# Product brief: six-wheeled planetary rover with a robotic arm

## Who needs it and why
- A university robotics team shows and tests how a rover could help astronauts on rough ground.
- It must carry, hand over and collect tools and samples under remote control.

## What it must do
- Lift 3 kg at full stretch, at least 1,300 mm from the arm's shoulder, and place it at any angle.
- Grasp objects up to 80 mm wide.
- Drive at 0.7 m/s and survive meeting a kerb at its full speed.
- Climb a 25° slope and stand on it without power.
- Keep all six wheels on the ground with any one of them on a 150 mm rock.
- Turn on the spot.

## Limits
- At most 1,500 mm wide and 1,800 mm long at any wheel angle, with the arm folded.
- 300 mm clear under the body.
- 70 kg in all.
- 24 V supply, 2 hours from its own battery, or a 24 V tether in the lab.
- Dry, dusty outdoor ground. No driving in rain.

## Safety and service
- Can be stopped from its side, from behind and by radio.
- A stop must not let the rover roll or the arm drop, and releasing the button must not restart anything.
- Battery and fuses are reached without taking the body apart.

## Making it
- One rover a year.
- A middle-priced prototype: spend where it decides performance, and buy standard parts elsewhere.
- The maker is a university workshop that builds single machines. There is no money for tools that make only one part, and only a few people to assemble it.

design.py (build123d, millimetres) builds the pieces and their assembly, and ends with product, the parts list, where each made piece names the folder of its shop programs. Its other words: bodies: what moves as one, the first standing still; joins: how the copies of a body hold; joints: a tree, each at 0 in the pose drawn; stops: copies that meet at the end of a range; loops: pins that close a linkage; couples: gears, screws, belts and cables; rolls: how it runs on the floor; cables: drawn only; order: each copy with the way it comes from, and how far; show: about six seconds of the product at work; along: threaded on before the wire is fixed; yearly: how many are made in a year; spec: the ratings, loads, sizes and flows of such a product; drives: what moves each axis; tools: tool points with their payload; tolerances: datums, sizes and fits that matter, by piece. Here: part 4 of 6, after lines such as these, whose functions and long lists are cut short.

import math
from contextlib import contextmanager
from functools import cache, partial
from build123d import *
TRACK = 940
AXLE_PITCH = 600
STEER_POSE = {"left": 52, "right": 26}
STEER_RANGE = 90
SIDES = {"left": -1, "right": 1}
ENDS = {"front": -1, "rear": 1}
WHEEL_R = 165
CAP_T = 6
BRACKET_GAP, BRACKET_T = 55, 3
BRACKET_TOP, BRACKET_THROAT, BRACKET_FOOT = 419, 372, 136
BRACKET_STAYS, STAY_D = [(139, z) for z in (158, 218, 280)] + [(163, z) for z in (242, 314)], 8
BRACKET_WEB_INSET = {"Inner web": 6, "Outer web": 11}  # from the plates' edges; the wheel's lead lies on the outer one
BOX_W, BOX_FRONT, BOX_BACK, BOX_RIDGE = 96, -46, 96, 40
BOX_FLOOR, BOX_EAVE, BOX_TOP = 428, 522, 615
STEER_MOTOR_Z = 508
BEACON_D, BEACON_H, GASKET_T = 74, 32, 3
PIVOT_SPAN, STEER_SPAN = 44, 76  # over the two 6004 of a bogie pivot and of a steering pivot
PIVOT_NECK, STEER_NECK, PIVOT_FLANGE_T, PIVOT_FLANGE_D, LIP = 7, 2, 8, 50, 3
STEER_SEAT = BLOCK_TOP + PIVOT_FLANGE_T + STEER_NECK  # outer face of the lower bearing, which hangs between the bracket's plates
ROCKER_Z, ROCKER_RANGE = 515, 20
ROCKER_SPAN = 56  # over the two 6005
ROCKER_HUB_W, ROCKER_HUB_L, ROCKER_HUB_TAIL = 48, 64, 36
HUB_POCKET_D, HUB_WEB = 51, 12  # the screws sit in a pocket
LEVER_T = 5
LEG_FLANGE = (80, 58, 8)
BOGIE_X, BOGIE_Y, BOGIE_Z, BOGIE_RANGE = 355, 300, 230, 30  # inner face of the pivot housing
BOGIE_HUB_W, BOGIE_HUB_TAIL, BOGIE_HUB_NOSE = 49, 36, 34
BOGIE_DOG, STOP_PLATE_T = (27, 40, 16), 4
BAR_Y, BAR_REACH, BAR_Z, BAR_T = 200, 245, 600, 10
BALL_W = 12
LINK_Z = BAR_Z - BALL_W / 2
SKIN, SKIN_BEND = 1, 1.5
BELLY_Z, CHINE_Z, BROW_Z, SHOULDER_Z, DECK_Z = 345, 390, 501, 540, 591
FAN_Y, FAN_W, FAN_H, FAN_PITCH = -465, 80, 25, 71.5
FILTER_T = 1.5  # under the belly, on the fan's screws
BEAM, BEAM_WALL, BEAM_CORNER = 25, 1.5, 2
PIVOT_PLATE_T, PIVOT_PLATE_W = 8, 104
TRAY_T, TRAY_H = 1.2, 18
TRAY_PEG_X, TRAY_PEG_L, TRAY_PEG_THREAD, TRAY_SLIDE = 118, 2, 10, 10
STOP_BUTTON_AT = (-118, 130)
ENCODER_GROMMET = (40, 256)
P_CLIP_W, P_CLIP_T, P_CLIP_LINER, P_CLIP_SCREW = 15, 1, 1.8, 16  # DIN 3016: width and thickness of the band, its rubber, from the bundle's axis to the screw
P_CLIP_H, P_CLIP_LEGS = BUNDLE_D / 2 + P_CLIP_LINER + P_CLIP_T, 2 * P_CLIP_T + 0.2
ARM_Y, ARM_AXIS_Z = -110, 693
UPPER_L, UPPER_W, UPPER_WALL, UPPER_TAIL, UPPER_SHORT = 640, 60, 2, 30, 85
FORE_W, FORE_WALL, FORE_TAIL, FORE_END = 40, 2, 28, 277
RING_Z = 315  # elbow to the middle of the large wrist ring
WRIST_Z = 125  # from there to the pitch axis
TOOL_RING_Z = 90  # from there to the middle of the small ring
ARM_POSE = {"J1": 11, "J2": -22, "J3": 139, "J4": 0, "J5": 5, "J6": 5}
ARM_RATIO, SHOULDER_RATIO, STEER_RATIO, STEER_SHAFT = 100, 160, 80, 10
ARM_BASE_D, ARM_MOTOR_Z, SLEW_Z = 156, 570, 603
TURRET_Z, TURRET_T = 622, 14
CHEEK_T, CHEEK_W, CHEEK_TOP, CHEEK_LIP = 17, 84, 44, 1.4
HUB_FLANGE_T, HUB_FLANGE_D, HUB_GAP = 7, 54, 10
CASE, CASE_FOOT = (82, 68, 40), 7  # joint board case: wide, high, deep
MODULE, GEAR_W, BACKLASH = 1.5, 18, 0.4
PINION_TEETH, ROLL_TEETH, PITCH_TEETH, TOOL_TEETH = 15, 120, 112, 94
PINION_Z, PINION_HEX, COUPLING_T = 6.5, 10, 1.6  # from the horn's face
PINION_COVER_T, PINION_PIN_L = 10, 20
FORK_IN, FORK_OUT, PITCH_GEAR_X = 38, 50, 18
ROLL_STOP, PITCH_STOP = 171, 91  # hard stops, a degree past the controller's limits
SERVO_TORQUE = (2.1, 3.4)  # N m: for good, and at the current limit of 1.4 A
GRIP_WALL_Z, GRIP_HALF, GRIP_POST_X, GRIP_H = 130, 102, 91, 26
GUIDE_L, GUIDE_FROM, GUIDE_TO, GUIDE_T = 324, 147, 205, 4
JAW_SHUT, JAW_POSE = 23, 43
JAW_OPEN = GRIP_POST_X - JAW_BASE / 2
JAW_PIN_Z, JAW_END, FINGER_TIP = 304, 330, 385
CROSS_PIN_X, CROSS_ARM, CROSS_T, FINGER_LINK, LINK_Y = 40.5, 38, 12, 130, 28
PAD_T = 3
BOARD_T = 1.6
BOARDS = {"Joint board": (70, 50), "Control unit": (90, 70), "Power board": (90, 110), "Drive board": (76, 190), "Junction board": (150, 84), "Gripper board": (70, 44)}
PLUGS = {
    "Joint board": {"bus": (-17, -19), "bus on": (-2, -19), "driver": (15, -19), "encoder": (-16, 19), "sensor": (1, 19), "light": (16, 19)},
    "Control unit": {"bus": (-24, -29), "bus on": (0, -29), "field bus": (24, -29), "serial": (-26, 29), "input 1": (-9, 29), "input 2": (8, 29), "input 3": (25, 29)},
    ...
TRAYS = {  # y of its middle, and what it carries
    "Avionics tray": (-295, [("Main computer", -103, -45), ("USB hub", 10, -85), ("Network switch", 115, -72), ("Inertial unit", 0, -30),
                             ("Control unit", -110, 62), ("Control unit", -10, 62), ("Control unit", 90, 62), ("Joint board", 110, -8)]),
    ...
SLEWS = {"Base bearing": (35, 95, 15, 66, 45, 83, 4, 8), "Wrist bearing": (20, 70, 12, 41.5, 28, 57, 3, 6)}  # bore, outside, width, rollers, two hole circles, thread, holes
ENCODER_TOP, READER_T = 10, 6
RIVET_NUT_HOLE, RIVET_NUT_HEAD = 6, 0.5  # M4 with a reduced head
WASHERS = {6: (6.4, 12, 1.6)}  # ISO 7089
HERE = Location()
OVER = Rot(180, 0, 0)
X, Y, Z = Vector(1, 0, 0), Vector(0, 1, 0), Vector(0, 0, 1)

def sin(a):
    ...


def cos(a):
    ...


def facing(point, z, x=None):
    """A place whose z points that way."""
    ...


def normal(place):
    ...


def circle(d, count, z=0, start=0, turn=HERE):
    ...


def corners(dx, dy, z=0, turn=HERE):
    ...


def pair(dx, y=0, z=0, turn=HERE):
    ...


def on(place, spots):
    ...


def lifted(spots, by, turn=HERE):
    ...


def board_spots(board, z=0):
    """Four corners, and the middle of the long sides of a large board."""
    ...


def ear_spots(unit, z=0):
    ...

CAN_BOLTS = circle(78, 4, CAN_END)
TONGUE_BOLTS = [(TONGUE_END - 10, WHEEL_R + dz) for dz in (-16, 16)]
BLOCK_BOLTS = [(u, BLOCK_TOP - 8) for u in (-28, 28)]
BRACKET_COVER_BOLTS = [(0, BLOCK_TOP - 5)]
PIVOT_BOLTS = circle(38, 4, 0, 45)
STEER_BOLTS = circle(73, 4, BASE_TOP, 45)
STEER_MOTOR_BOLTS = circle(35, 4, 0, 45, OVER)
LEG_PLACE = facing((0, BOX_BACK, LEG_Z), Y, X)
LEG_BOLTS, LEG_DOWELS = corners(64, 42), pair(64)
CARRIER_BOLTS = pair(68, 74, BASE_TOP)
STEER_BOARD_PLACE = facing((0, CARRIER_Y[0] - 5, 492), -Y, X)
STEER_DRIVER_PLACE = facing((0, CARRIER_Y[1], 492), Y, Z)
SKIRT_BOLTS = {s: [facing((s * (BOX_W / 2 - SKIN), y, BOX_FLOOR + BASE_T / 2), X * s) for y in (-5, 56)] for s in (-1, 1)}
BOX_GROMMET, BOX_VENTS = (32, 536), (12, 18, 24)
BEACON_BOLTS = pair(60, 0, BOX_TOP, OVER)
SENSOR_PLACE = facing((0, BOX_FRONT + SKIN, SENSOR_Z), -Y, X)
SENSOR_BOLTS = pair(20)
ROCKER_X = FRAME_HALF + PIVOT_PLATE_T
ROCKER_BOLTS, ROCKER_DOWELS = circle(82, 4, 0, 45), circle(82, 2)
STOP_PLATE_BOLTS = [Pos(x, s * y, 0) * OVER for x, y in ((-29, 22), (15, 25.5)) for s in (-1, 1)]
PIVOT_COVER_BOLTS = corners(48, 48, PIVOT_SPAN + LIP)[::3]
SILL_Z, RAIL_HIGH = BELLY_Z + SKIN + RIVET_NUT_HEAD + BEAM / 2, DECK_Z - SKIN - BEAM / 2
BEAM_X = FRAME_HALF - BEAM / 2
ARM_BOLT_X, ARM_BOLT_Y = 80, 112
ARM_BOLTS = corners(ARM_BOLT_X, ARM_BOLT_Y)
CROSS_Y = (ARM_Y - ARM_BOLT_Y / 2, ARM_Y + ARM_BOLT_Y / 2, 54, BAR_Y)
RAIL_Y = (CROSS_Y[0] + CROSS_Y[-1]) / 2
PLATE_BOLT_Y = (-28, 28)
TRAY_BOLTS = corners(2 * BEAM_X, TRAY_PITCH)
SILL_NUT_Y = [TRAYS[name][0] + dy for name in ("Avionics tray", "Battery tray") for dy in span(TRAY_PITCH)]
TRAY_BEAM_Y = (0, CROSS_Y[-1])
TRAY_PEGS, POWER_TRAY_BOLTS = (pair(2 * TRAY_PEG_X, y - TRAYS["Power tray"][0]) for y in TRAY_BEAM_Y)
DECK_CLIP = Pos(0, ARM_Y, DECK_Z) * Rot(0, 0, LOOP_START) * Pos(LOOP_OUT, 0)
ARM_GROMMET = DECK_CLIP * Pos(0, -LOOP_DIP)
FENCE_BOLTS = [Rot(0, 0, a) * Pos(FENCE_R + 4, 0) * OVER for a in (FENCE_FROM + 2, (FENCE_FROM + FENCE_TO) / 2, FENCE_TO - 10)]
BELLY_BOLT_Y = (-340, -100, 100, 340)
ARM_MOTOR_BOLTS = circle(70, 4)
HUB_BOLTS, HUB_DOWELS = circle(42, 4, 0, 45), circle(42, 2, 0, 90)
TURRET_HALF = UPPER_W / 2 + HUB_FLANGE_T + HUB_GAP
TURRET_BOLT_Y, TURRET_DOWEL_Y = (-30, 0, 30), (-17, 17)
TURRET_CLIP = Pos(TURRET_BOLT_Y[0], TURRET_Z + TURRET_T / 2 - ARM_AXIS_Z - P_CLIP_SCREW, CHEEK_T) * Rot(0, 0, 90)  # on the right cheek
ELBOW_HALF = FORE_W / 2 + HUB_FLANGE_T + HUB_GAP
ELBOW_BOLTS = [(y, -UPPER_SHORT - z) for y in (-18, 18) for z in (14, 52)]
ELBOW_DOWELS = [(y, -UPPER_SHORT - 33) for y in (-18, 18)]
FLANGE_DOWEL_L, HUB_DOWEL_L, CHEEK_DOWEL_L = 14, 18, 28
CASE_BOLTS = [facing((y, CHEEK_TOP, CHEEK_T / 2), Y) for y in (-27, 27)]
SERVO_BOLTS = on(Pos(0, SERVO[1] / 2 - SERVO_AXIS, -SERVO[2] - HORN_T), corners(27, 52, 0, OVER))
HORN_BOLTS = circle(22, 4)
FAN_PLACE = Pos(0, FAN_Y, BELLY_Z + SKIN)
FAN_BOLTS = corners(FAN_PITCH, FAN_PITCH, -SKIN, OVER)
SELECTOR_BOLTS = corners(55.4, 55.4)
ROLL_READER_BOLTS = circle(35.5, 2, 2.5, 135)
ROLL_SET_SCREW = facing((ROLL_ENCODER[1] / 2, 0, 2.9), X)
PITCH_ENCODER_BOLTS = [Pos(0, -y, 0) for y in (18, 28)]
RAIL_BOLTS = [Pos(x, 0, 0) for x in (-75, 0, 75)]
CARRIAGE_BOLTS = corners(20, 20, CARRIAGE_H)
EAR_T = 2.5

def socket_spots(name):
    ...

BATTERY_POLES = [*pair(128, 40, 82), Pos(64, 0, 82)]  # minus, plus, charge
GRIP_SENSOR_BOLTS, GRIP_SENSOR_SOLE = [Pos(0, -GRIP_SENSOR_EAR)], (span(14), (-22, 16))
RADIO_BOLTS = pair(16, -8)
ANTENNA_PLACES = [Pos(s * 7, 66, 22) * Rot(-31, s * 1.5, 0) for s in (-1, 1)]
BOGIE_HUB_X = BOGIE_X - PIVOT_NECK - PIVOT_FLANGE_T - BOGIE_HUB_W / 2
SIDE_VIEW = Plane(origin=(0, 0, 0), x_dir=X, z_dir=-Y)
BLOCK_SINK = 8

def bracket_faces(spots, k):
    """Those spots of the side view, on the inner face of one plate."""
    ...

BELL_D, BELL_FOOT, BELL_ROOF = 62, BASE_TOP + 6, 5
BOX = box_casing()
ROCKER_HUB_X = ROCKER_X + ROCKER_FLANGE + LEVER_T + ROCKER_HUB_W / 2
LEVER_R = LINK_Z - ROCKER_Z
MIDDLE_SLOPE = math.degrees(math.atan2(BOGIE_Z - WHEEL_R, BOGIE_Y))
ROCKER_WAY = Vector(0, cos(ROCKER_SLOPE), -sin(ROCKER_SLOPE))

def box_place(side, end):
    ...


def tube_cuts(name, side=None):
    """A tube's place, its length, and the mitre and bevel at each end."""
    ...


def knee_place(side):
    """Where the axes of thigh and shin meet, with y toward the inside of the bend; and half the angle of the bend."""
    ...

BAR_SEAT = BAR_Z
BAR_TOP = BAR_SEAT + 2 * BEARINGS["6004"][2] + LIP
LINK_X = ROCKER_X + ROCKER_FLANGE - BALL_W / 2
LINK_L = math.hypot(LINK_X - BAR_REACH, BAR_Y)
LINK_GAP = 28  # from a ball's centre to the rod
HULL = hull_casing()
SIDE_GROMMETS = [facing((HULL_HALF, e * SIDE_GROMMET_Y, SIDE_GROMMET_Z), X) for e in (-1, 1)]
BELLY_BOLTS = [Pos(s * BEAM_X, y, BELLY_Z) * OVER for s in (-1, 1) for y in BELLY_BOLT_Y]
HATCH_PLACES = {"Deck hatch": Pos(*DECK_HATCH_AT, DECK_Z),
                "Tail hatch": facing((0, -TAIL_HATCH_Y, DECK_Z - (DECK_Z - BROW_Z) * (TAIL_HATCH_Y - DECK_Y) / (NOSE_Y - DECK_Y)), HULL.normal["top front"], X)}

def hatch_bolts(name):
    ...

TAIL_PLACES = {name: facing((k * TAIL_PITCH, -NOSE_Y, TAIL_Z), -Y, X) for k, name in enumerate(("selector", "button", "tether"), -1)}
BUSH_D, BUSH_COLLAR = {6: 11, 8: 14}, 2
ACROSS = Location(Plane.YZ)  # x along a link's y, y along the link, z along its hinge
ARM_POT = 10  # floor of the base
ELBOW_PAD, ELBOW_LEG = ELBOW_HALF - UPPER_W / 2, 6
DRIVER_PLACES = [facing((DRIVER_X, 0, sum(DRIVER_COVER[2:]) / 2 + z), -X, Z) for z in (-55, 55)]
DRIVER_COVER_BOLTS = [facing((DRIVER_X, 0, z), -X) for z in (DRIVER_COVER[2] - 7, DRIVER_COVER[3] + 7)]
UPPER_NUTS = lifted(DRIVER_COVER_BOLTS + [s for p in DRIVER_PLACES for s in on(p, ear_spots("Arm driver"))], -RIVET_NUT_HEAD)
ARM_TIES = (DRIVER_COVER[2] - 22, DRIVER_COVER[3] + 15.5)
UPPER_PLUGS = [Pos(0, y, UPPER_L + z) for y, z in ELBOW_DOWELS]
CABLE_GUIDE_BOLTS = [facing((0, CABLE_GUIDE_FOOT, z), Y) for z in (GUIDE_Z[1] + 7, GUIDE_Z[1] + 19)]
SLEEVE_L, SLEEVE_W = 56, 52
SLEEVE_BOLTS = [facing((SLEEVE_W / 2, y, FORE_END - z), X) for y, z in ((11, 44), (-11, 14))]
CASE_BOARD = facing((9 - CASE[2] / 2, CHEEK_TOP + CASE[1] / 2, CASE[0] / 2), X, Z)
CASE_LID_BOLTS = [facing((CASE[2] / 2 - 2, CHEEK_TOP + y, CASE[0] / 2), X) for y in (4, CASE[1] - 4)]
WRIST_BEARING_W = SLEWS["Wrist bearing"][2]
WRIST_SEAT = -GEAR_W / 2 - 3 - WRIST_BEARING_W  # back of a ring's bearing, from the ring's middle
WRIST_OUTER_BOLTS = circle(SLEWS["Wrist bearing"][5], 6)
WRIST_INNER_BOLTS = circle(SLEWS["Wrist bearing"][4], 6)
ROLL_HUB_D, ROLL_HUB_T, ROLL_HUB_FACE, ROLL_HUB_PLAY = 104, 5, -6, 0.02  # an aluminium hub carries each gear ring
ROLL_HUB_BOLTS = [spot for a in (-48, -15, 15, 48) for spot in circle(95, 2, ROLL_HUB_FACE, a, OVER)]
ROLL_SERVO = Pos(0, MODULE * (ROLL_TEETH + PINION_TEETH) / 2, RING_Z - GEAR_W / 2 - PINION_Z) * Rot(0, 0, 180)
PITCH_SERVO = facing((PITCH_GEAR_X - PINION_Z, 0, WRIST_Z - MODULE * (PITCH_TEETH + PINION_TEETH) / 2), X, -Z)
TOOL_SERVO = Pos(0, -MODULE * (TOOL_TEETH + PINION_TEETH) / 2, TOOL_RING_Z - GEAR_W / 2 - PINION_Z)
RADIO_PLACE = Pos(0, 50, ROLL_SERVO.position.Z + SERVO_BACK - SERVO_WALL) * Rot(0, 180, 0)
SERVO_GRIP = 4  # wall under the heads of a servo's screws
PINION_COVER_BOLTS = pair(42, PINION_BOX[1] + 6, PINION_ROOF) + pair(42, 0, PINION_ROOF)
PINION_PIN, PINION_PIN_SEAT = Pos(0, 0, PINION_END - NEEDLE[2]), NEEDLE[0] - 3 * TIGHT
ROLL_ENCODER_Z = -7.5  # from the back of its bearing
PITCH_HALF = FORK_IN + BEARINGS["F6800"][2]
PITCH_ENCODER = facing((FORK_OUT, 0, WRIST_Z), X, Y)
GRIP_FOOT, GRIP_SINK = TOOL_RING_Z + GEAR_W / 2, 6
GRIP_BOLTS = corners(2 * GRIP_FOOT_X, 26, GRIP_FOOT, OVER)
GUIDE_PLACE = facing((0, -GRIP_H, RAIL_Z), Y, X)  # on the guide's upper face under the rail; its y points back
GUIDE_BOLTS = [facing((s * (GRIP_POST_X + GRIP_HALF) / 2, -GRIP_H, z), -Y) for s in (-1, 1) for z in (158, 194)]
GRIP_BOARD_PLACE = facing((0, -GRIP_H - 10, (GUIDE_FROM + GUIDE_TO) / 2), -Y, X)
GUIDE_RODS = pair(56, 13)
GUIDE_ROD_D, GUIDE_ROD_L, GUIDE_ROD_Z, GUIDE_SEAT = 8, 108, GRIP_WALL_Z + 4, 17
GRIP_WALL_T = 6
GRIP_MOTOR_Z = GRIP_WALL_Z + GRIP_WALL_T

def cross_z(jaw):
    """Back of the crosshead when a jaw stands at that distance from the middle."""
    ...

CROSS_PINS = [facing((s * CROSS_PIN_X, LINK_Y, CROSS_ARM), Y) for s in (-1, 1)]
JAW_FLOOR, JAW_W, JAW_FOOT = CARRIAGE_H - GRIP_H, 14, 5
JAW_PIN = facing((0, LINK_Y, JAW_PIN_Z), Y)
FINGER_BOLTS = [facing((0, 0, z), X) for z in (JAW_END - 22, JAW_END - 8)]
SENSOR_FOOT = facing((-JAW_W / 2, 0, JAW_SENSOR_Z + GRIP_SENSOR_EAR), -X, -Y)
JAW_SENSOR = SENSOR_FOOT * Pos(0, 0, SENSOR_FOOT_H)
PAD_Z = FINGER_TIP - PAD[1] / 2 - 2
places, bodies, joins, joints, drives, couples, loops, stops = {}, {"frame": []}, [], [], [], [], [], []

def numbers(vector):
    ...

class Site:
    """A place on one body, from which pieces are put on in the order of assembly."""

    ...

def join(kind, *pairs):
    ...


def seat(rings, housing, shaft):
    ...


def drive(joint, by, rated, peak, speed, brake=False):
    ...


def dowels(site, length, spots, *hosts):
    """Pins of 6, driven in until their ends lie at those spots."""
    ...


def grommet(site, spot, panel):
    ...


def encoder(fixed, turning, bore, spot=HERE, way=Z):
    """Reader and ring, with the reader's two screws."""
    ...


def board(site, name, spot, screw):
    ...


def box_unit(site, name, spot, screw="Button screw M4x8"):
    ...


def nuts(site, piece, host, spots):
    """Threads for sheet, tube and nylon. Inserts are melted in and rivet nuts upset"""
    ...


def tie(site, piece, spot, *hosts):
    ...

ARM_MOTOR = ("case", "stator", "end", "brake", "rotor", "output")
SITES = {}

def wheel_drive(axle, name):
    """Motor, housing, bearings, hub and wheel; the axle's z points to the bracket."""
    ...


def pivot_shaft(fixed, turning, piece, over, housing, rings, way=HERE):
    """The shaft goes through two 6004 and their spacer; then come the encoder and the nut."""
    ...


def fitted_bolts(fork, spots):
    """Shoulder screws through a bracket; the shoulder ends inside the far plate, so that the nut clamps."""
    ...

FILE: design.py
def corner(leg, side, end):
    """A steering box with its bracket and wheel, bolted to the flange of a leg."""
    name, s, e = f"{end} {side}", SIDES[side], ENDS[end]
    box = leg.at(box_place(side, end))
    heading = Pos(s * TRACK / 2, e * AXLE_PITCH, 0) * Rot(0, 0, e * STEER_POSE[side] + (180 if s < 0 else 0))
    pose = e * STEER_POSE[side]
    fork = leg.joint(name + " steering", heading, range=[-STEER_RANGE - pose, STEER_RANGE - pose])
    SITES[name + " box"], SITES[name + " fork"] = box, fork
    with box.group(name + " corner", -Y, 150):
        dowels(box, FLANGE_DOWEL_L, on(LEG_PLACE, lifted(LEG_DOWELS, FLANGE_DOWEL_L / 2)), box.put("Steering base"))
        seats, spindle = box.at(Pos(0, 0, STEER_SEAT)), fork.at(Pos(0, 0, STEER_SEAT))
        with box.group(name + " steering bearing", Z, 80):
            housing = seats.put("Steering housing")
            rings = [seats.bearing("6004", Pos(0, 0, STEER_SPAN - 12), box.body, fork.body, Z, 20)]
            spindle.put("Steering spacer", way=-Z, travel=70)
            rings += [seats.bearing("6004", HERE, box.body, fork.body, -Z, 15)]
        pivot_shaft(seats, spindle, "Steering shaft", STEER_SPAN, housing, rings)
        with box.group(name + " steering drive", Z, 90):
            box.put("Motor bell")
            top = Pos(0, 0, STEER_MOTOR_Z)
            rotor = box.joint(name + " steering rotor", top)
            motor = box.step([box.copy("Steering motor case", top), box.copy("Steering motor stator", top), rotor.copy("Steering motor rotor"), fork.copy("Steering motor output", top)], Z, 40)
            couples.append({"follows": rotor.body, "drive": fork.body, "ratio": STEER_RATIO, "between": motor[2:], "unit": True})
            box.screws("Cap screw M4x12", on(top, STEER_MOTOR_BOLTS), BELL_ROOF)
        drive(fork.body, motor[::2], 20, 30, 28)  # 0.55 N m x 80 x 0.7 = 31; the gearhead bears 20 for good
        box.screws("Cap screw M5x20", STEER_BOLTS, 12)
        with box.group(name + " steering electronics", Z, 120):
            nuts(box, "Insert M4x8", box.put("Board carrier"), on(STEER_DRIVER_PLACE, ear_spots("Steering driver")))
            board(box, "Joint board", STEER_BOARD_PLACE, "Tapping screw 2.9x9.5")
            box_unit(box, "Steering driver", STEER_DRIVER_PLACE)
        box.screws("Cap screw M4x12", CARRIER_BOLTS, 4)
        with box.group(name + " steering cover", Z, 200):
            hood = nuts(box, "Clinch nut M3", box.put("Steering hood"), BOX.nuts("front", "slope"))
            box.put("Range sensor", SENSOR_PLACE, Y, 20)
            box.put("Sensor bezel", SENSOR_PLACE * Pos(0, 0, SKIN), -Y, 10)
            box.screws("Button screw M3x6", on(SENSOR_PLACE, SENSOR_BOLTS), 2 * SKIN)
            join("glue", (box.put("Light ring", Pos(0, 0, BOX_TOP), Z, 10), hood))
            box.put("Cap gasket", Pos(0, 0, BOX_TOP), Z, 10)
            box.put("Steering cap", Pos(0, 0, BOX_TOP + GASKET_T), Z, 20)
            box.screws("Tapping screw 2.9x13", BEACON_BOLTS, SKIN)
            for hand, k in SIDES.items():
                shift = Pos(min(k, 0) * (BOX_W - SKIN), 0, 0)
                wall = box.put("Steering side", shift, X * k, 20)
                box.screws("Button screw M3x6", BOX.screws("front", hand) + BOX.screws("slope", hand))
                grommet(box, facing((k * BOX_W / 2, *BOX_GROMMET), X * k), wall)
        box.screws("Button screw M3x8", SKIRT_BOLTS[-1] + SKIRT_BOLTS[1], SKIN)
        fork.put("Bracket block", way=-Z, travel=30)
        fork.screws("Cap screw M5x20", lifted(PIVOT_BOLTS, BRACKET_THROAT + BLOCK_SINK, OVER))
        axle = fork.at(facing((0, 0, WHEEL_R), X, Z))
        with fork.group(name + " bracket", X, 90):  # screwed to its stays, welded, then reamed through both plates
            plates = [fork.put("Bracket plate", Pos(0, -BRACKET_GAP / 2, 0) * Location(SIDE_VIEW))]
            fork.several("Bracket stay", [facing((u, 0, z), Y) for u, z in BRACKET_STAYS], Y, 20)
            webs = [fork.put(web, Location(SIDE_VIEW), Y, 60) for web in BRACKET_WEB_INSET]
            plates += [fork.put("Bracket plate", Pos(0, BRACKET_GAP / 2 + BRACKET_T, 0) * Location(SIDE_VIEW), Y, 20)]
            fork.screws("Button screw M4x10", bracket_faces(BRACKET_STAYS, -1) + bracket_faces(BRACKET_STAYS, 1), BRACKET_T)
            join("weld", *[(web, plate) for web in webs for plate in plates])
        fork.put("Bracket cover", way=-X, travel=70)
        fitted_bolts(fork, bracket_faces(BLOCK_BOLTS, -s))
        fork.screws("Button screw M4x10", bracket_faces(BRACKET_COVER_BOLTS, -1) + bracket_faces(BRACKET_COVER_BOLTS, 1), BRACKET_T + SKIN)
        with axle.group(name + " wheel unit", -Z, 300):
            wheel_drive(axle, name + " wheel")
            axle.put("Axle cap", travel=20)
            axle.screws("Cap screw M5x14", CAN_BOLTS, CAP_T)
        fitted_bolts(fork, bracket_faces(TONGUE_BOLTS, -s))
    brackets[name] = plates[0]
    box.screws("Cap screw M5x16", on(LEG_PLACE, LEG_BOLTS), LEG_FLANGE[2])


def weld_on(site, first, *pieces):
    """TIG-welds a row of pieces, each to the one before: (piece, place, the way it comes from)."""
    for piece, spot, way in pieces:
        name = site.put(piece, spot, way, 40)
        join("weld", (first, name))
        first = name
    return first


def leg_tube(name, side):
    place = tube_cuts(name, side)[0]
    return name, place, normal(place)


def leg_flange(side, end):
    place = box_place(side, end) * LEG_PLACE
    return "Leg flange", place, -normal(place)


def outward(s, x, y, z):
    return facing((s * x, y, z), X * s, Y)


def rocker_pivot(frame, side):
    s = SIDES[side]
    frame.joint(side + " rocker", Pos(s * ROCKER_HUB_X, 0, ROCKER_Z), axis=X, range=[-ROCKER_RANGE, ROCKER_RANGE], holds_by="load")
    fixed = frame.at(outward(s, ROCKER_X, 0, ROCKER_Z))
    turning = fixed.at(body=side + " rocker")
    with frame.group(side + " pivot plate", X * s, 30):
        plate = frame.put("Pivot plate", facing((s * (ROCKER_X - PIVOT_PLATE_T / 2), 0, ROCKER_Z), X, Y))
        dowels(fixed, FLANGE_DOWEL_L, lifted(ROCKER_DOWELS, FLANGE_DOWEL_L / 2), plate)
    for z, way in ((SILL_Z, -Z), (RAIL_HIGH, Z)):
        frame.bolts("Cap screw M6x45", [facing((s * ROCKER_X, y, z), X * s) for y in PLATE_BOLT_Y], PIVOT_PLATE_T + BEAM + BUSH_COLLAR, way * 40)
    with fixed.group(side + " rocker pivot", Z, 40):
        housing = fixed.put("Rocker housing")
        rings = [fixed.bearing("6005", Pos(0, 0, ROCKER_SPAN - 12), fixed.body, turning.body, -Z, 60)]
        turning.put("Rocker spacer", way=-Z, travel=50)
        rings += [fixed.bearing("6005", HERE, fixed.body, turning.body, -Z, 15)]
        seat(rings, housing, turning.put("Rocker shaft", travel=80))
        turning.screws("Shaft nut M25", [OVER])
    fixed.screws("Cap screw M6x16", ROCKER_BOLTS, 8)
    return housing


def suspension(side, dogs):
    s, rocker = SIDES[side], Site(side + " rocker")
    hub_place = facing((s * ROCKER_HUB_X, 0, ROCKER_Z), X, Y)
    lever = rocker.put("Rocker lever", hub_place * Pos(0, 0, -s * (ROCKER_HUB_W + LEVER_T) / 2), X * s, 30)
    stops.extend({"joint": rocker.body, "at": a, "between": [lever, dogs]} for a in (-ROCKER_RANGE, ROCKER_RANGE))
    rocker.joint(side + " bogie", Pos(s * BOGIE_HUB_X, BOGIE_Y, BOGIE_Z), axis=X, range=[-BOGIE_RANGE, BOGIE_RANGE], holds_by="load")
    bogie, pivot = Site(side + " bogie"), rocker.at(facing((s * BOGIE_X, BOGIE_Y, BOGIE_Z), X * s, ROCKER_WAY))
    spindle = bogie.at(outward(s, BOGIE_X, BOGIE_Y, BOGIE_Z))
    with rocker.group(side + " suspension", X * s, 150):
        hub = rocker.put("Rocker hub " + side, hub_place)
        weld_on(rocker, hub, leg_tube("Thigh tube " + side, side), leg_tube("Shin tube " + side, side), leg_tube("Ankle tube", side), leg_flange(side, "front"))
        gusset = rocker.at(knee_place(side)[0]).put("Knee gusset", way=Y, travel=30)
        join("weld", *[(gusset, f"{tube} tube {side}-1") for tube in ("Thigh", "Shin")])
        housing = weld_on(rocker, hub, leg_tube("Rocker tube " + side, side), ("Bogie housing", pivot.place, ROCKER_WAY))
        rings = [pivot.bearing("6004", Pos(0, 0, PIVOT_SPAN - 12), rocker.body, bogie.body, -Z, 50)]
        spindle.put("Pivot spacer", way=-Z, travel=40)
        rings += [pivot.bearing("6004", HERE, rocker.body, bogie.body, -Z, 15)]
        plate = pivot.put("Bogie stop plate", way=-Z, travel=20)
        pivot.screws("Cap screw M4x12", STOP_PLATE_BOLTS, STOP_PLATE_T)
        pivot_shaft(pivot, spindle, "Pivot shaft", PIVOT_SPAN, housing, rings, Rot(0, 0, 90))
        pivot.put("Pivot cover", travel=30)
        pivot.screws("Cap screw M4x10", PIVOT_COVER_BOLTS, 3)
        axle = bogie.at(facing((s * TRACK / 2, 0, WHEEL_R), -X * s, (0, cos(MIDDLE_SLOPE), sin(MIDDLE_SLOPE))))
        with bogie.group(side + " bogie frame", -X * s, 60):
            hub = bogie.put("Bogie hub " + side, facing((s * BOGIE_HUB_X, BOGIE_Y, BOGIE_Z), X, Y))
            middle = leg_tube("Middle tube", side)
            weld_on(bogie, hub, middle, ("Middle foot", axle.place, middle[2]))
            weld_on(bogie, hub, leg_tube("Bogie tube " + side, side), leg_tube("Heel tube", side), leg_flange(side, "rear"))
        stops.extend({"joint": bogie.body, "at": a, "between": [hub, plate]} for a in (-BOGIE_RANGE, BOGIE_RANGE))
        spindle.screws("Cap screw M5x20", lifted(PIVOT_BOLTS, -PIVOT_NECK - PIVOT_FLANGE_T, OVER), HUB_WEB, extra=BOGIE_HUB_W)
    rocker.screws("Cap screw M6x25", on(outward(s, ROCKER_HUB_X, 0, ROCKER_Z), PIVOT_BOLTS), HUB_WEB - ROCKER_HUB_W / 2, extra=ROCKER_HUB_W)
    with axle.group(f"middle {side} wheel unit", -Z, 150):
        wheel_drive(axle.at(Rot(0, 0, 45)), f"middle {side} wheel")
    axle.screws("Cap screw M5x14", on(Rot(0, 0, 45), CAN_BOLTS), CAP_T, extra=150)
    SITES[side + " bogie pivot"] = pivot
    corner(rocker, side, "front")
    corner(bogie, side, "rear")


def differential(frame):
    centre = Pos(0, BAR_Y, 0)
    post = frame.put("Differential post", centre, Z, 20)
    frame.screws("Cap screw M8x40", [centre * Pos(0, 0, RAIL_HIGH - BEAM / 2 - BUSH_COLLAR) * OVER])
    swing = math.degrees(math.asin(LEVER_R * sin(ROCKER_RANGE) / BAR_REACH))
    bar = frame.joint("differential", centre, range=[-round(swing, 1), round(swing, 1)], holds_by="load")
    with bar.group("differential bar", Z, 50):
        arm = bar.put("Differential bar")
        rings = [bar.bearing("6004", Pos(0, 0, BAR_SEAT + z), bar.body, frame.body, -Z, 30) for z in (12, 0)]
    seat(rings, arm, post)
    encoder(bar, frame.body, 20, Pos(0, 0, BAR_TOP))
    frame.screws("Shaft nut M20", [centre * Pos(0, 0, BAR_TOP + ENCODER_TOP)])


def differential_link(side):
    s, rocker, bar = SIDES[side], Site(side + " rocker"), Site("differential")
    near, far = Vector(s * LINK_X, 0, LINK_Z), Vector(s * BAR_REACH, BAR_Y, LINK_Z)
    way = (far - near).normalized()
    rocker.joint(side + " link", Pos(near), "ball", way, range={"tilt": [-25, 25], "lean": [-25, 25], "turn": [-3, 3]}, holds_by="load")
    link = Site(side + " link", facing(near, way, Z))
    loops.append({"between": [link.body, bar.body], "type": "ball", "at": numbers(far), "axis": [0, 0, 1]})
    with Site("").group(side + " link", [-Y * 30, Z * 80]):
        link.put("Differential rod")
        for body, eye, ball, way_in in ((rocker, OVER, Pos(near) * Rot(0, 0, 90), -Z), (bar, Pos(0, 0, LINK_L) * Rot(0, 0, 90), Pos(far) * Rot(90, 0, 0), Z)):
            with link.group(f"{side} {body.body} rod end", way_in, 25):
                link.step([link.copy("Rod end body", eye), body.copy("Rod end ball", ball)], Z, 20)
                link.put("Jam nut M8", eye * Pos(0, 0, -LINK_GAP), way_in * -1, 20)
    rocker.bolts("Cap screw M8x30", [facing(near + X * s * (BALL_W / 2 + LEVER_T), X * s)], BALL_W + LEVER_T, Z * 60)
    bar.bolts("Cap screw M8x35", [Pos(s * BAR_REACH, BAR_Y, BAR_Z + BAR_T)], BALL_W + BAR_T, X * s * 60)


def chassis(frame):
    across = lambda y, z: Pos(0, y, z) * Rot(0, 0, 90)
    sill = frame.put("Sill", Pos(-BEAM_X, 0, SILL_Z))
    low = [frame.put("Cross beam", across(CROSS_Y[0], SILL_Z)), *frame.several("Tray beam", [across(y, SILL_Z) for y in TRAY_BEAM_Y])]
    sills = [sill, frame.put("Sill", Pos(BEAM_X, 0, SILL_Z), X, 30)]
    join("weld", *[(a, b) for a in sills for b in low])
    rails = []
    for s, sill in zip((-1, 1), sills):
        posts = frame.several("Post", [Pos(s * BEAM_X, y, (SILL_Z + RAIL_HIGH) / 2) * Rot(90, 0, 0) for y in CROSS_Y[::3]])
        rails.append(frame.put("Top rail", Pos(s * BEAM_X, RAIL_Y, RAIL_HIGH)))
        join("weld", *[(post, beam) for post in posts for beam in (sill, rails[-1])])
    high = frame.step([frame.copy(piece, across(y, RAIL_HIGH)) for piece, y in zip(("Arm beam", "Arm beam", "Cross beam", "Differential beam"), CROSS_Y)], Z, 40)
    join("weld", *[(a, b) for a in rails for b in high])
    for s, beams in zip((-1, 1), zip(sills, rails)):
        for beam, z in zip(beams, (SILL_Z, RAIL_HIGH)):
            join("press", *[(bush, beam) for bush in frame.several("Frame bush M6", [facing((s * (BEAM_X - BEAM / 2), y, z), X * s) for y in PLATE_BOLT_Y], -X * s, 30)])
        nuts(frame, "Rivet nut M4", beams[0], [Pos(s * BEAM_X, y, SILL_Z - BEAM / 2) * OVER for y in BELLY_BOLT_Y]
             + [Pos(s * BEAM_X, y, SILL_Z + BEAM / 2) for y in SILL_NUT_Y])
    for beam, y in zip(high[:2], CROSS_Y):
        join("press", *[(bush, beam) for bush in frame.several("Frame bush M6", pair(ARM_BOLT_X, y, RAIL_HIGH - BEAM / 2), -Z, 30)])
    join("press", (frame.put("Frame bush M8", Pos(0, BAR_Y, RAIL_HIGH - BEAM / 2), -Z, 30), high[-1]))
    for beam, y in zip(low[1:], TRAY_BEAM_Y):
        nuts(frame, "Rivet nut M4", beam, pair(2 * TRAY_PEG_X, y, SILL_Z + BEAM / 2))


def trays(frame):
    """The power tray goes in at the tail, between the posts, and the battery tray after it; the avionics tray goes in at the nose."""
    ways = {"Power tray": [Y * TRAY_SLIDE, Z * 14, Y * 620], "Battery tray": [Z * 14, Y * 420], "Avionics tray": [Z * 14, -Y * 420]}
    for name, way in ways.items():
        middle, load = TRAYS[name]
        tray = frame.at(Pos(0, middle, SILL_Z + BEAM / 2 + RIVET_NUT_HEAD))
        if name == "Power tray":
            tray.screws(f"Shoulder screw 5x{TRAY_PEG_L}", TRAY_PEGS, extra=TRAY_PEG_THREAD)
        with tray.group(name.lower(), way):
            floor = tray.put(name)
            nuts(tray, "Clinch nut M4", floor, [Pos(x, y) * ear * OVER for piece, x, y in load if piece not in BOARDS for ear in ear_spots(piece)])
            for piece, x, y in load:
                if piece in BOARDS:
                    join("press", *[(post, floor) for post in tray.several("Standoff M3x10", on(Pos(x, y), board_spots(piece)), -Z, 12)])
                    board(tray, piece, Pos(x, y, 10), "Button screw M3x6")
                else:
                    box_unit(tray, piece, Pos(x, y, TRAY_T))
        if name == "Power tray":
            tray.screws("Button screw M4x12", POWER_TRAY_BOLTS, TRAY_T, extra=100, then=Y * 400)
        else:
            for s in (-1, 1):
                tray.screws("Button screw M4x12", TRAY_BOLTS[s + 1:s + 3], TRAY_T, then=X * s * 60)


def stop_button(site, name):
    site.unit([("Stop button body", None), ("Stop button head", None)], HERE, Z, 20)
    site.put("Panel nut M22", way=-Z, travel=25)
    site.put("Stop button contacts", way=-Z, travel=20)
    SITES[name + " button"] = site


def hatch_nuts(name):
    return on(HATCH_PLACES[name], lifted(hatch_bolts(name), -SKIN, OVER))


def hatch(site, name):
    site.at(HATCH_PLACES[name]).put(name, travel=4)
    site.screws("Button screw M3x6", on(HATCH_PLACES[name], hatch_bolts(name)), SKIN)


def p_clip(site, spot):
    """Returns the place of its screw's head."""
    site.unit([("P-clip band", None), ("P-clip liner", None)], spot, normal(spot), 20)
    return spot * Pos(P_CLIP_SCREW, 0, P_CLIP_LEGS)


def belly_and_deck(frame):
    with frame.group("belly", -Z, 60):
        nuts(frame, "Clinch nut M3", frame.put("Belly"), HULL.nuts("belly"))
        frame.put("Fan", FAN_PLACE, Z, 30)
        frame.put("Fan filter", FAN_PLACE * Pos(0, 0, -SKIN), -Z, 30)
        frame.bolts("Button screw M4x35", on(FAN_PLACE, lifted(FAN_BOLTS, FILTER_T)), FILTER_T + SKIN + FAN_H)
    frame.screws("Button screw M4x12", BELLY_BOLTS)
    with frame.group("deck", Z, 90):
        deck = nuts(frame, "Clinch nut M3", frame.put("Deck"), HULL.nuts("deck") + hatch_nuts("Deck hatch"))
        stop_button(frame.at(Pos(*STOP_BUTTON_AT, DECK_Z)), "deck")
        for spot in (ARM_GROMMET, Pos(*ENCODER_GROMMET, DECK_Z)):
            grommet(frame, spot, deck)
        frame.put("Cable fence", Pos(0, ARM_Y, DECK_Z), travel=20)
        frame.screws("Tapping screw 2.9x9.5", on(Pos(0, ARM_Y, DECK_Z), FENCE_BOLTS), SKIN)
        frame.bolts("Button screw M6x12", [p_clip(frame, DECK_CLIP)], P_CLIP_LEGS + SKIN)
        hatch(frame, "Deck hatch")


def tail_face(site):
    """The main switch, the second stop button and the tether's socket lie where one reaches them from behind, clear of wheels and arm."""
    selector, button, tether = (site.at(place) for place in TAIL_PLACES.values())
    with site.group("tail face", -Y, 70):
        site.put("Tail face")
        selector.put("Supply selector", way=-Z, travel=30)
        selector.screws("Button screw M4x8", SELECTOR_BOLTS)
        stop_button(button, "tail")
        tether.put("Tether socket", travel=25)
        tether.put("Panel nut M22", way=-Z, travel=25)
    SITES.update(selector=selector, tether=tether)


def hull_screws(frame, *words):
    """The screws of these seams, each named by the kind of its inner facet and by its outer facet."""
    frame.screws("Button screw M3x6", [spot for (under, over), screws in HULL.seams.items() if screws and (under.split()[0], over) in words for spot in HULL.screws(under, over)])


def side_panel(frame, side):
    turn = Rot(0, 0, 90 - 90 * SIDES[side])
    with frame.group(side + " side", X * SIDES[side], 90):
        panel = nuts(frame, "Clinch nut M3", frame.put("Side panel", turn), on(turn, HULL.nuts("wall right", "eave right")))
        for spot in SIDE_GROMMETS:
            grommet(frame, turn * spot, panel)
    hull_screws(frame, ("deck", "eave " + side), ("belly", "bilge " + side))


def nose(frame, end):
    """Nose and tail go on last, and come off whole to let the trays out. The battery and every blade fuse are changed through the tail's hatch."""
    site = frame.at(Rot(0, 0, 90 + 90 * ENDS[end]))
    with site.group(end + " nose", -Y, 120):
        if end == "front":
            nuts(site, "Clinch nut M3", site.put("Nose top"), HULL.nuts("top front"))
        else:
            nuts(site, "Clinch nut M3", site.put("Tail top"), HULL.nuts("top front") + hatch_nuts("Tail hatch"))
            hatch(site, "Tail hatch")
        for side, s in SIDES.items():
            with site.group(f"{end} cheek {side}", X * s - Y, 40):
                nuts(site, "Clinch nut M3", site.put("Nose cheek " + side), HULL.nuts("cheek front " + side))
            hull_screws(site, ("top", "cheek front " + side))
        if end == "front":
            site.put("Nose face", way=-Y, travel=40)
        else:
            tail_face(site)
        hull_screws(site, ("cheek", "face front"))
    hull_screws(site, ("deck", "top front"), ("eave", "top front"), ("belly", "chin front"), *[(under, f"{over} front {side}") for under, over in (("wall", "cheek"), ("belly", "jowl")) for side in SIDES])


def arm_motor(fixed, turning, spot, keyed, name, look="Arm motor", ratio=ARM_RATIO):
    """A geared stepper with its brake, on its flange; keyed: the output's place on the body whose keyway its key enters."""
    axis = next(joint["axis"] for joint in joints if joint["name"] == turning.body)
    rotor = fixed.joint(name + " rotor", spot, axis=Z * math.copysign(1, normal(fixed.place * spot).dot(Vector(axis))))
    names = [fixed.copy(f"{look} {part}", spot) for part in ARM_MOTOR[:4]] + [rotor.copy(f"{look} rotor"), turning.copy(f"{look} output", keyed)]
    couples.append({"follows": rotor.body, "drive": turning.body, "ratio": ratio, "between": names[4:], "unit": True})
    fixed.step(names, normal(spot), 50)
    fixed.screws("Cap screw M5x16", on(spot, ARM_MOTOR_BOLTS), 8)
    SITES[names[0]] = fixed.at(spot)
    return names[0], names[4]


def joint_case(cheek, name):
    with cheek.group(name + " case", Y, 30):
        cheek.put("Joint case")
        board(cheek, "Joint board", CASE_BOARD, "Tapping screw 2.9x9.5")
        cheek.put("Joint lid", way=X, travel=10)
        cheek.screws("Tapping screw 2.9x9.5", CASE_LID_BOLTS, 2)
    cheek.screws("Cap screw M4x16", CASE_BOLTS, CASE_FOOT)
    SITES[name + " case"] = cheek


def cheek_frame(s, x, z=0):
    return facing((s * x, 0, z), X * s, Y * s)


def arm_hinge(fixed, link, name, piece, half, wall, screw, sense, plug):
    """Two hubs on a link and the two cheeks that carry them; the encoder lies on the side of that sense."""
    hubs = {s: link.put("Arm hub" if s == sense else "Shouldered arm hub", cheek_frame(s, wall), X * s, 10) for s in (-1, 1)}
    for s, hub in hubs.items():  # the dowels carry the torque into wall and plug
        dowels(link, HUB_DOWEL_L, on(cheek_frame(s, wall), lifted(HUB_DOWELS, HUB_FLANGE_T)), hub, plug)
    link.screws(screw, on(cheek_frame(-sense, wall), HUB_BOLTS), HUB_FLANGE_T)
    yield
    for s in (-1, 1):
        cheek = fixed.at(cheek_frame(s, half))
        with cheek.group(f"{name} cheek {s:+}", Z, 40):
            plate = cheek.put(piece)
            seat([cheek.bearing("6005", Pos(0, 0, CHEEK_LIP), fixed.body, link.body, Z, 20)], plate, hubs[s])
            cheek.put("Shim", Pos(0, 0, CHEEK_LIP + 12), Z, 10)
            if s == sense:
                join("glue", (encoder(cheek, link.body, 25, OVER * Rot(0, 0, 90), -Z), hubs[s]))
        yield cheek


def servo(fixed, place, name, follows, teeth, ring, way):
    ratio = teeth / PINION_TEETH
    horn = fixed.joint(name + " servo", place)
    with fixed.group(name + " servo", way, 70):
        case, disc = fixed.step([fixed.copy("Servo case", place), horn.copy("Servo horn", turn := Rot(0, 0, follows - ratio * ARM_POSE[name]))], Z, 20)
        horn.put("Horn coupling", turn, Z, 10)
        horn.screws("Cap screw M2.5x4", on(turn, HORN_BOLTS), COUPLING_T)
        pinion = horn.put("Pinion", turn, Z, 20)
        join("press", (horn.put("Needle bearing", PINION_PIN, Z, 12), pinion))
    fixed.screws("Cap screw M2.5x8", on(place, SERVO_BOLTS), SERVO_GRIP)
    couples.append({"follows": horn.body, "drive": name, "ratio": -ratio, "between": [pinion, ring]})
    drive(name, (case, disc), *(round(torque * ratio * 0.9, 1) for torque in SERVO_TORQUE), round(140 / ratio))  # 23 rpm under that load
    SITES[name + " servo"] = fixed.at(place)


def pinion_pin(site, host):
    join("press", (site.put("Pinion pin", PINION_PIN, Z, PINION_PIN_L + 5), host))


def pinion_cover(name):
    site = SITES[name + " servo"]
    with site.group(name + " pinion cover", Z, 15):
        pinion_pin(site, site.put("Pinion cover"))
    site.screws("Tapping screw 2.9x16", PINION_COVER_BOLTS, PINION_COVER_T - 3)


def wrist_bearing(fixed, turning, spot, piece):
    """The encoder's reader, then the hub with its bearing and magnet ring, then the gear ring. All of it is screwed."""
    reader = fixed.at(spot * Pos(0, 0, ROLL_ENCODER_Z))
    reader.put("Roll encoder reader", travel=20)
    reader.screws("Tapping screw 2.9x9.5", ROLL_READER_BOLTS)
    with turning.group(turning.body + " hub", Z, 40):
        turning.put("Roll hub")
        fixed.step([fixed.copy("Wrist bearing outer ring", spot), turning.copy("Wrist bearing inner ring", Pos(0, 0, WRIST_SEAT))], -Z, 25)
        turning.screws("Cap screw M3x16", WRIST_INNER_BOLTS, ROLL_HUB_FACE)
        magnet = turning.at(Pos(0, 0, WRIST_SEAT + ROLL_ENCODER_Z))
        magnet.put("Roll encoder ring", way=-Z, travel=10)
        magnet.screws("Set screw M2.5x3", [ROLL_SET_SCREW], -ROLL_HUB_PLAY / 2)
    fixed.screws("Tapping screw 2.9x19", on(spot, WRIST_OUTER_BOLTS), WRIST_BEARING_W - 3.3, extra=10)
    ring = piece()
    for k, way in enumerate((X, -X)):
        turning.screws("Tapping screw 3.5x16", ROLL_HUB_BOLTS[k::2], ROLL_HUB_T, then=way * 80)
    return ring


def gripper(tool):
    slide = lambda jaw: cross_z(jaw) - cross_z(JAW_POSE)
    head = tool.joint("grip", Pos(0, 0, cross_z(JAW_POSE)), "slide", range=[round(slide(JAW_SHUT), 2), round(slide(JAW_OPEN), 2)])
    spindle = tool.joint("gripper screw")
    with tool.group("gripper", Z, 60):
        frame = tool.put("Gripper frame")
        face = Pos(0, 0, GRIP_MOTOR_Z)
        case, screw = tool.unit([("Gripper motor case", None), ("Gripper motor screw", spindle.body)], face, -Z, 120)
        tool.screws("Cap screw M3x10", on(face, corners(31, 31)), GRIP_WALL_T)
        rods = tool.several("Guide rod", lifted(GUIDE_RODS, GUIDE_ROD_Z), Z, 30)
        join("glue", *[(name, frame) for name in rods])  # epoxy fills the seats' play; it sets with the crosshead on the rods, which keeps them in line
        tool.screws("Cap screw M3x10", lifted(GUIDE_RODS, GRIP_WALL_Z, OVER))
        with head.group("crosshead", Z, 100):
            cross = head.put("Crosshead")
            nut = head.put("Lead screw nut", way=-Z, travel=15)
            head.screws("Tapping screw 2.9x13", circle(16, 4, -3.5, 0, OVER))
            nuts(head, "Insert M4x8", cross, CROSS_PINS)
        couples.append({"follows": spindle.body, "drive": "grip", "ratio": -360 / 2, "between": [screw, nut], "unit": True})
        drive("grip", (case, screw), 200, 200, 15)  # about 50 N at each pad when shut, 130 when open; the screw holds without current
        jaws = {side: tool.joint(side + " jaw", Pos(s * JAW_POSE, 0, 0), "slide", X * s, range=[JAW_SHUT - JAW_POSE, JAW_OPEN - JAW_POSE]) for side, s in SIDES.items()}
        SITES.update({jaw.body: jaw for jaw in jaws.values()})
        pads = []
        with tool.group("gripper slide", -Y, 70):
            guide = tool.put("Gripper guide", GUIDE_PLACE)
            join("press", *[(post, guide) for post in tool.several("Standoff M3x10", on(GRIP_BOARD_PLACE, board_spots("Gripper board", -10)), Y, 12)])
            board(tool, "Gripper board", GRIP_BOARD_PLACE, "Button screw M3x6")
            tool.step([tool.copy("Rail", GUIDE_PLACE)] + [jaw.copy("Carriage", GUIDE_PLACE) for jaw in jaws.values()], Y, 20)
            tool.screws("Cap screw M3x8", on(GUIDE_PLACE, RAIL_BOLTS), 3.5)
            for side, jaw in jaws.items():
                inward = jaw.at(Rot(0, 0, 90 + 90 * SIDES[side]))
                with jaw.group(side + " finger", Y, 30):
                    body = jaw.put("Jaw")
                    finger = inward.put("Finger", way=X, travel=20)
                    inward.screws("Tapping screw 3.5x25", lifted(FINGER_BOLTS, -JAW_W / 2, OVER))
                    pad = facing((JAW_SHUT - PAD_T, 0, PAD_Z), X, Z)
                    join("glue", (inward.put("Force sensor", pad * Pos(0, 0, -0.5), X, 5), finger))
                    pads.append(inward.put("Finger pad", pad, X, 5))
                    join("glue", (pads[-1], finger))
                    if side == "left":
                        jaw.put("Sensor foot", SENSOR_FOOT, -X, 10)
                        jaw.put("Gripper sensor", JAW_SENSOR, -X, 10)
                        jaw.screws("Cap screw M3x20", on(JAW_SENSOR, GRIP_SENSOR_BOLTS), EAR_T)
                jaw.screws("Cap screw M3x8", on(GUIDE_PLACE, CARRIAGE_BOLTS), JAW_FOOT)
                stops.append({"joint": jaw.body, "at": JAW_OPEN - JAW_POSE, "between": [body, frame]})
        stops.extend({"joint": jaw.body, "at": JAW_SHUT - JAW_POSE, "between": pads} for jaw in jaws.values())
        tool.screws("Tapping screw 3.5x13", GUIDE_BOLTS, GUIDE_T)
        for side, jaw in jaws.items():
            s = SIDES[side]
            near, far = Vector(-s * CROSS_PIN_X, LINK_Y + 5, cross_z(JAW_POSE) + CROSS_ARM), Vector(s * JAW_POSE, LINK_Y + 5, JAW_PIN_Z)
            head.at(head.place.inverse() * tool.place).joint(side + " finger link", Pos(near), axis=Y, range=[-17, 17])
            loops.append({"between": [side + " finger link", jaw.body], "at": tool.point(*far), "axis": tool.way(Y)})
        for side in ("right", "left"):
            s = SIDES[side]
            near, far = Vector(-s * CROSS_PIN_X, LINK_Y + 5, cross_z(JAW_POSE) + CROSS_ARM), Vector(s * JAW_POSE, LINK_Y + 5, JAW_PIN_Z)
            tool.at(body=side + " finger link").put("Finger link", facing((near + far) / 2, Y * s, far - near), Y, 20)
            jaws[side].screws("Shoulder screw 5x10", [JAW_PIN])
        head.screws("Shoulder screw 5x10", CROSS_PINS)
    tool.screws("Tapping screw 4.2x25", GRIP_BOLTS, GEAR_W - GRIP_SINK)

def arm(frame):
    """Each of the six joints has an absolute encoder on its own axis. The controller keeps these limits by them and keeps the arm off the hull; J4 and J5, which the hand's weight turns, have hard stops too."""
    limits = {"J1": (-170, 170), "J2": (-45, 105), "J3": (-16, 144), "J4": (-ROLL_STOP, ROLL_STOP), "J5": (-PITCH_STOP, PITCH_STOP), "J6": (-180, 180)}
    turn = lambda site, name, spot, axis: site.joint(name, spot * Rot(*(axis * ARM_POSE[name])), axis=axis, range=[a - ARM_POSE[name] for a in limits[name]])
    base = frame.at(Pos(0, ARM_Y, 0))
    turret = turn(base, "J1", HERE, Z)
    upper = turn(turret, "J2", Pos(0, 0, ARM_AXIS_Z), X)
    fore = turn(upper, "J3", Pos(0, 0, UPPER_L), X)
    fork = turn(fore, "J4", Pos(0, 0, RING_Z), Z)
    wrist = turn(fork, "J5", Pos(0, 0, WRIST_Z), X)
    tool = turn(wrist, "J6", HERE, Z)
    SITES.update({site.body: site for site in (turret, upper, fore, fork, wrist, tool)})
    for name, between in (("J4", ["Wrist fork-1", "Wrist housing-1"]), ("J5", ["Wrist body-1", "Wrist fork-1"])):
        stops.extend({"joint": name, "at": a - ARM_POSE[name], "between": between} for a in limits[name])
    _, _, width, _, inner, outer, m, count = SLEWS["Base bearing"]
    with base.group("arm base", Z, 220):
        base.put("Arm base")
        ring = encoder(base, turret.body, 25, Pos(0, 0, ARM_MOTOR_Z + ARM_POT))
        base.step([base.copy("Base bearing outer ring", Pos(0, 0, SLEW_Z) * Rot(0, 0, 22.5)), turret.copy("Base bearing inner ring", Pos(0, 0, SLEW_Z))], Z, 30)
        base.screws("Cap screw M4x16", circle(outer, count, SLEW_Z, 22.5), width - 1.1 * m)
        join("glue", (ring, turret.put("Turret hub")))
        table = turret.put("Turret", travel=20)
        turret.screws("Cap screw M4x25", circle(inner, count, TURRET_Z + TURRET_T - 5))
        below = Pos(0, 0, ARM_MOTOR_Z) * OVER
        drive("J1", arm_motor(base, turret, below, below, "base"), 60, 90, 30, brake=True)  # 1.2 N m x 100 x 0.8, held to the gearhead's rating
    base.bolts("Countersunk screw M6x45", lifted(ARM_BOLTS, DECK_Z + 6), 6 + SKIN + BEAM + BUSH_COLLAR)
    yield
    with upper.group("upper arm", Z, 80):
        nuts(upper, "Rivet nut M4", upper.put("Upper arm"), UPPER_NUTS)
        plug = upper.put("Shoulder plug", ACROSS, -Z, 80)
        bars = upper.several("Upper arm plug", UPPER_PLUGS, Z, 80)
        shoulder = arm_hinge(turret.at(Pos(0, 0, ARM_AXIS_Z)), upper, "shoulder", "Shoulder cheek", TURRET_HALF, UPPER_W / 2, "Cap screw M5x75", 1, plug)
        next(shoulder)
        for spot in DRIVER_PLACES:
            box_unit(upper, "Arm driver", spot, "Button screw M4x14")
        upper.put("Driver cover", way=-X)
        upper.screws("Button screw M4x14", DRIVER_COVER_BOLTS, 4)
    for s, cheek in zip((-1, 1), shoulder):
        foot = lambda row: [Pos(y, TURRET_Z + TURRET_T / 2 - ARM_AXIS_Z, CHEEK_T) for y in row]
        dowels(cheek, CHEEK_DOWEL_L, foot(TURRET_DOWEL_Y), table)
        heads = foot(TURRET_BOLT_Y)
        if s > 0:
            heads[0] = p_clip(cheek, TURRET_CLIP)
        cheek.screws("Cap screw M6x30", heads)
        motor = arm_motor(cheek, upper, Pos(0, 0, CHEEK_T), cheek_frame(s, TURRET_HALF + CHEEK_T), "left shoulder" if s < 0 else "right shoulder", "Shoulder motor", SHOULDER_RATIO)
    # At 240 rpm the motors pull out at 2 x 0.85 N m x 160 x 0.8 = 218 N m, 1.8 times what the arm asks when stretched level with 3 kg. Rated and peak are the gearheads'.
    drive("J2", motor, 150, 180, 9, brake=True)  # the sum of two equal motors, of which one is named
    joint_case(cheek, "shoulder")
    with fore.group("forearm", Y, 120):
        nuts(fore, "Rivet nut M4", fore.put("Forearm"), lifted(CABLE_GUIDE_BOLTS, -RIVET_NUT_HEAD))
        plug = fore.put("Elbow plug", way=-Z)
        fore.put("Wrist plug")
        elbow = arm_hinge(upper.at(Pos(0, 0, UPPER_L)), fore, "elbow", "Elbow cheek", ELBOW_HALF, FORE_W / 2, "Cap screw M5x55", -1, plug)
        next(elbow)
        fore.put("Cable guide", way=Y, travel=10)
        fore.screws("Button screw M4x14", CABLE_GUIDE_BOLTS, 4)
        left, right = elbow
    for cheek, row in ((left, bars[::-1]), (right, bars)):
        for spot, bar in zip(ELBOW_DOWELS, row):
            dowels(cheek, CHEEK_DOWEL_L, [Pos(*spot, ELBOW_LEG)], bar)
    right.bolts("Cap screw M5x95", [Pos(*p, ELBOW_LEG) for p in ELBOW_BOLTS], 2 * (ELBOW_HALF + ELBOW_LEG))
    drive("J3", arm_motor(left, fore, Pos(0, 0, CHEEK_T), cheek_frame(-1, ELBOW_HALF + CHEEK_T), "elbow", "Elbow motor"), 60, 90, 20, brake=True)
    joint_case(left, "elbow")
    right.put("Elbow cap", Pos(0, 0, CHEEK_T), Z, 10)
    right.screws("Cap screw M5x12", ARM_MOTOR_BOLTS[::2], CHEEK_T + 4)
    fore.put("Wrist housing", travel=70)
    fore.bolts("Cap screw M4x60", SLEEVE_BOLTS, SLEEVE_W)
    servo(fore, ROLL_SERVO, "J4", 6, ROLL_TEETH, "Wrist fork-1", Z)
    ring = wrist_bearing(fore, fork, Pos(0, 0, RING_Z + WRIST_SEAT), lambda: fork.put("Wrist fork", travel=40))
    fore.put("Radio", RADIO_PLACE, -Z, 20)
    fore.screws("Tapping screw 3.5x9.5", on(RADIO_PLACE, RADIO_BOLTS), EAR_T)
    for spot in ANTENNA_PLACES:
        fore.at(RADIO_PLACE * spot).put("Antenna", travel=20)
    servo(fork, PITCH_SERVO, "J5", 0, PITCH_TEETH, "Wrist body-1", Y)
    pinion_pin(SITES["J5 servo"], ring)
    pinion_cover("J4")
    with wrist.group("hand", Z, 80):
        wrist.put("Wrist body")
        servo(wrist, TOOL_SERVO, "J6", 6, TOOL_TEETH, "Tool ring-1", Z)
        wrist_bearing(wrist, tool.at(Pos(0, 0, TOOL_RING_Z)), Pos(0, 0, TOOL_RING_Z + WRIST_SEAT), lambda: tool.put("Tool ring", travel=30))
        pinion_cover("J6")
        gripper(tool)
    rings = [fork.bearing("F6800", facing((s * FORK_IN, 0, WRIST_Z), X * s), fork.body, wrist.body, X * s, 20) for s in (-1, 1)]
    pin = wrist.put("Pitch pin", ACROSS, X, 100)
    seat(rings, ring, pin)
    _, magnet = fork.unit([("Pitch encoder reader", None), ("Pitch encoder magnet", wrist.body)], PITCH_ENCODER, X, 10)
    join("glue", (magnet, pin))
    fork.screws("Tapping screw 2.9x9.5", on(PITCH_ENCODER, PITCH_ENCODER_BOLTS), EAR_T)
    end = ACROSS * Pos(0, 0, -PITCH_HALF) * OVER
    wrist.screws("Washer M6", [end])
    wrist.screws("Button screw M6x12", [end], WASHERS[6][2])
    for z in ARM_TIES:
        tie(upper, "Arm tie", Pos(0, 0, z), "Upper arm-1")
    yield


treads, brackets = {}, {}
FRAME = Site("frame")
chassis(FRAME)
rocker_housings = {side: rocker_pivot(FRAME, side) for side in SIDES}
trays(FRAME)
belly_and_deck(FRAME)
arm_stages = arm(FRAME)
next(arm_stages)
differential(FRAME)
for side in SIDES:
    side_panel(FRAME, side)
for side in SIDES:
    suspension(side, rocker_housings[side])
    differential_link(side)
next(arm_stages)
for end in ENDS:
    nose(FRAME, end)

# ---------------------------------------------------------------- cables
# Rails
#   supply 24 V 60 A   battery (7S lithium-ion) > 60 A fuse, or tether > 30 A fuse; the selector takes one or neither, and is the main switch.
#   charge 29.4 V 4 A  a charger on the tether socket's third contact > 5 A fuse > the battery's charge port.
#   drives 24 V 60 A   selector > contactor > drive board, with a fuse and a plug for each lead. Peak 55 A: six wheel controllers held to 6 A (14 A in the
#                      phases, below 0.3 m/s), four steering drivers of 1.5 A, three arm drivers of 13 A together. On the tether the wheels are held to 1.8 A.
#                      A dump resistor across the drive board's studs burns what the motors feed back above 31 V.
#   logic 24 V 20 A    selector > power board > both converters. It stays on through a stop.
#   12 V 20 A          converter > junction board > main computer, network switch and its radio, fan, wrist servos; through its power relay, wheel brakes and gripper board.
#   5 V 10 A           converter > junction board > both ends of the control units' chain and the four steering boxes; from them boards, sensors and lights.
# Stop: power board (2 A) > deck button > tail button > contactor's coil > the power unit's RUN switch, which opens on a radio command or a lost link.
#   The contactor holds itself by an auxiliary contact, so releasing a button starts nothing until the operator sends RESET.
#   Its second auxiliary contact holds the junction board's two relays, and the drive rail lifts the arm's four brakes.
#   The power relay drops the six wheel brakes, whatever a rolling motor feeds into the drive rail. So a stop locks wheels, base, shoulder and elbow.
#   The signal relay cuts only the servos' serial line: their bus watchdog halts them, and they hold the wrist under power.
#   A flat battery (21.4 V) is such a stop; the rest of its charge holds the wrist while the operator takes the load or plugs in the tether. The hand is hung plumb before switching off.
# Loads, their drivers and cables (each cable holds both leads, or all cores)
#   wheel motor and its encoder   wheel controller in the hull    6 mm: three phases of 1.5 mm2, five sensor cores, two for the brake; it parts at a connector on the leg
#   wheel brake, 0.5 A            junction board's power relay    2.5 mm lead, which joins the motor's cable in its plug
#   main computer's CAN           junction board's transceiver    4 mm: ground, TX and RX at 3.3 V
#   steering motor                driver in its box               4 mm 24 V feed, 3 mm motor lead; step and direction from the box's joint board
#   steering encoder, range sensor, light ring                    2.5 mm leads to the box's joint board; 4 mm bus cable (5 V, CAN) from the junction board
#   bogie and differential encoders                               3 mm leads to the mobility unit
#   base, shoulder (two motors on one driver) and elbow           4.5 mm leads from the arm drivers, with two cores for the brake; encoders on the three arm joint boards
#   wrist servos, 1.4 A each      own drivers                     two 4 mm cables (12 V, serial line) from the junction board: to the roll servo, and to the other two
#   wrist encoders                                                2.5 mm leads to the external port of each joint's servo, which gives and reads 3.3 V
#   gripper motor, two force sensors, range sensor                gripper board; 4 mm from the junction board: 12 V and the arm unit's second serial line
#   fan                                                           2.5 mm lead to the junction board
# One layout serves all joint boards and one all control units, so some of their plugs stay free.
# The harness is plugged to the middle tray through the deck's hatch. Its free ends pass the panels' holes, and the slit grommets go round them.
# A plug takes one cable, a stud or screw terminal up to three; plugs and lugs aren't drawn

cables = []
BLACK, WHITE, RED, GREY = "black rubber", "white plastic", "red plastic", "grey plastic"


def via(site, *points, along=None):
    """Points of a cable's way; along: the line that it follows there, where a hole or a socket sets it."""
    return [(site.body, (site.place * Pos(*p)).position, along and Vector(site.way(along))) for p in points]


def cable(d, finish, *runs):
    """A cable through the points of these runs; at each it heads between its neighbours."""
    points = [point for run in runs for point in run]
    through = []
    for before, (body, p, line), after in zip(points[:1] + points, points, points[1:] + points[-1:]):
        way = after[1] - before[1]
        if line:
            way = line * math.copysign(1, line.dot((after[1] - p if after[1] != p else way).normalized() + (p - before[1] if before[1] != p else way).normalized()))
        through.append([body, [round(v, 2) for v in p], [round(v, 3) for v in way.normalized()]])
    cables.append({"d": d, "finish": finish, "through": through})


def socket(copy, which, shift=0):
    """The mouth of a socket on a bought box, or of a header on a board."""
    name = copy.split("-")[0]
    spot = Pos(*PLUGS[name][which], BOARD_T + 4) if name in BOARDS else BATTERY_POLES[which] if name == "Battery" else socket_spots(name)[which] * Pos(0, 0, -4)
    return SITES[copy].at(spot * Pos(shift, 0, 0))


def out_of(mouth, straight=6):
    return via(mouth, (0, 0, 0), (0, 0, straight), along=Z)


def into(mouth, straight=6):
    return out_of(mouth, straight)[::-1]


def rise(mouth, z, toward):
    """Out of an upright socket and round a quarter turn, to run level at that height; straight out of any other."""
    if normal(mouth.place).Z < 0.5:
        return out_of(mouth, 10)
    p = mouth.place.position
    way = (Vector(toward[0], toward[1], p.Z) - p)
    reach = min(z - p.Z - 6, 36, way.length / 2.2)
    return out_of(mouth, max(6, z - reach - p.Z)) + via(FRAME, p + way.normalized() * reach + Z * (z - p.Z), along=way.normalized())


def slack_loop(before, after, way, length):
    """Two runs, and between them the top of a loop of that length, which bulges that way."""
    (body, a, _), (_, b, _) = before[-1], after[0]
    chord = (b - a).normalized()
    out = (Vector(way) - chord * chord.dot(Vector(way))).normalized()
    return before + [(body, (a + b) / 2 + out * math.sqrt(length**2 - (b - a).length ** 2) / 2, None)] + after


def jumper(d, finish, a, b, z, *between):
    """A cable in the hull from socket to socket."""
    ends = [tuple(a.place.position), *between, tuple(b.place.position)]
    cable(d, finish, rise(a, z, ends[1]), via(FRAME, *[(*p[:2], z) for p in between]), rise(b, z, ends[-2])[::-1])


battery, fuse, contactor, power_board, drive_board, junction = (partial(socket, name + "-1") for name in ("Battery", "Fuse box", "Contactor", "Power board", "Drive board", "Junction board"))


def wheel_controller(side, wheel, which):
    """Its sockets: the motor, two for the bus, the supply."""
    return socket(f"Wheel controller-{('front', 'middle', 'rear').index(wheel) + (4 if side == 'right' else 1)}", which)
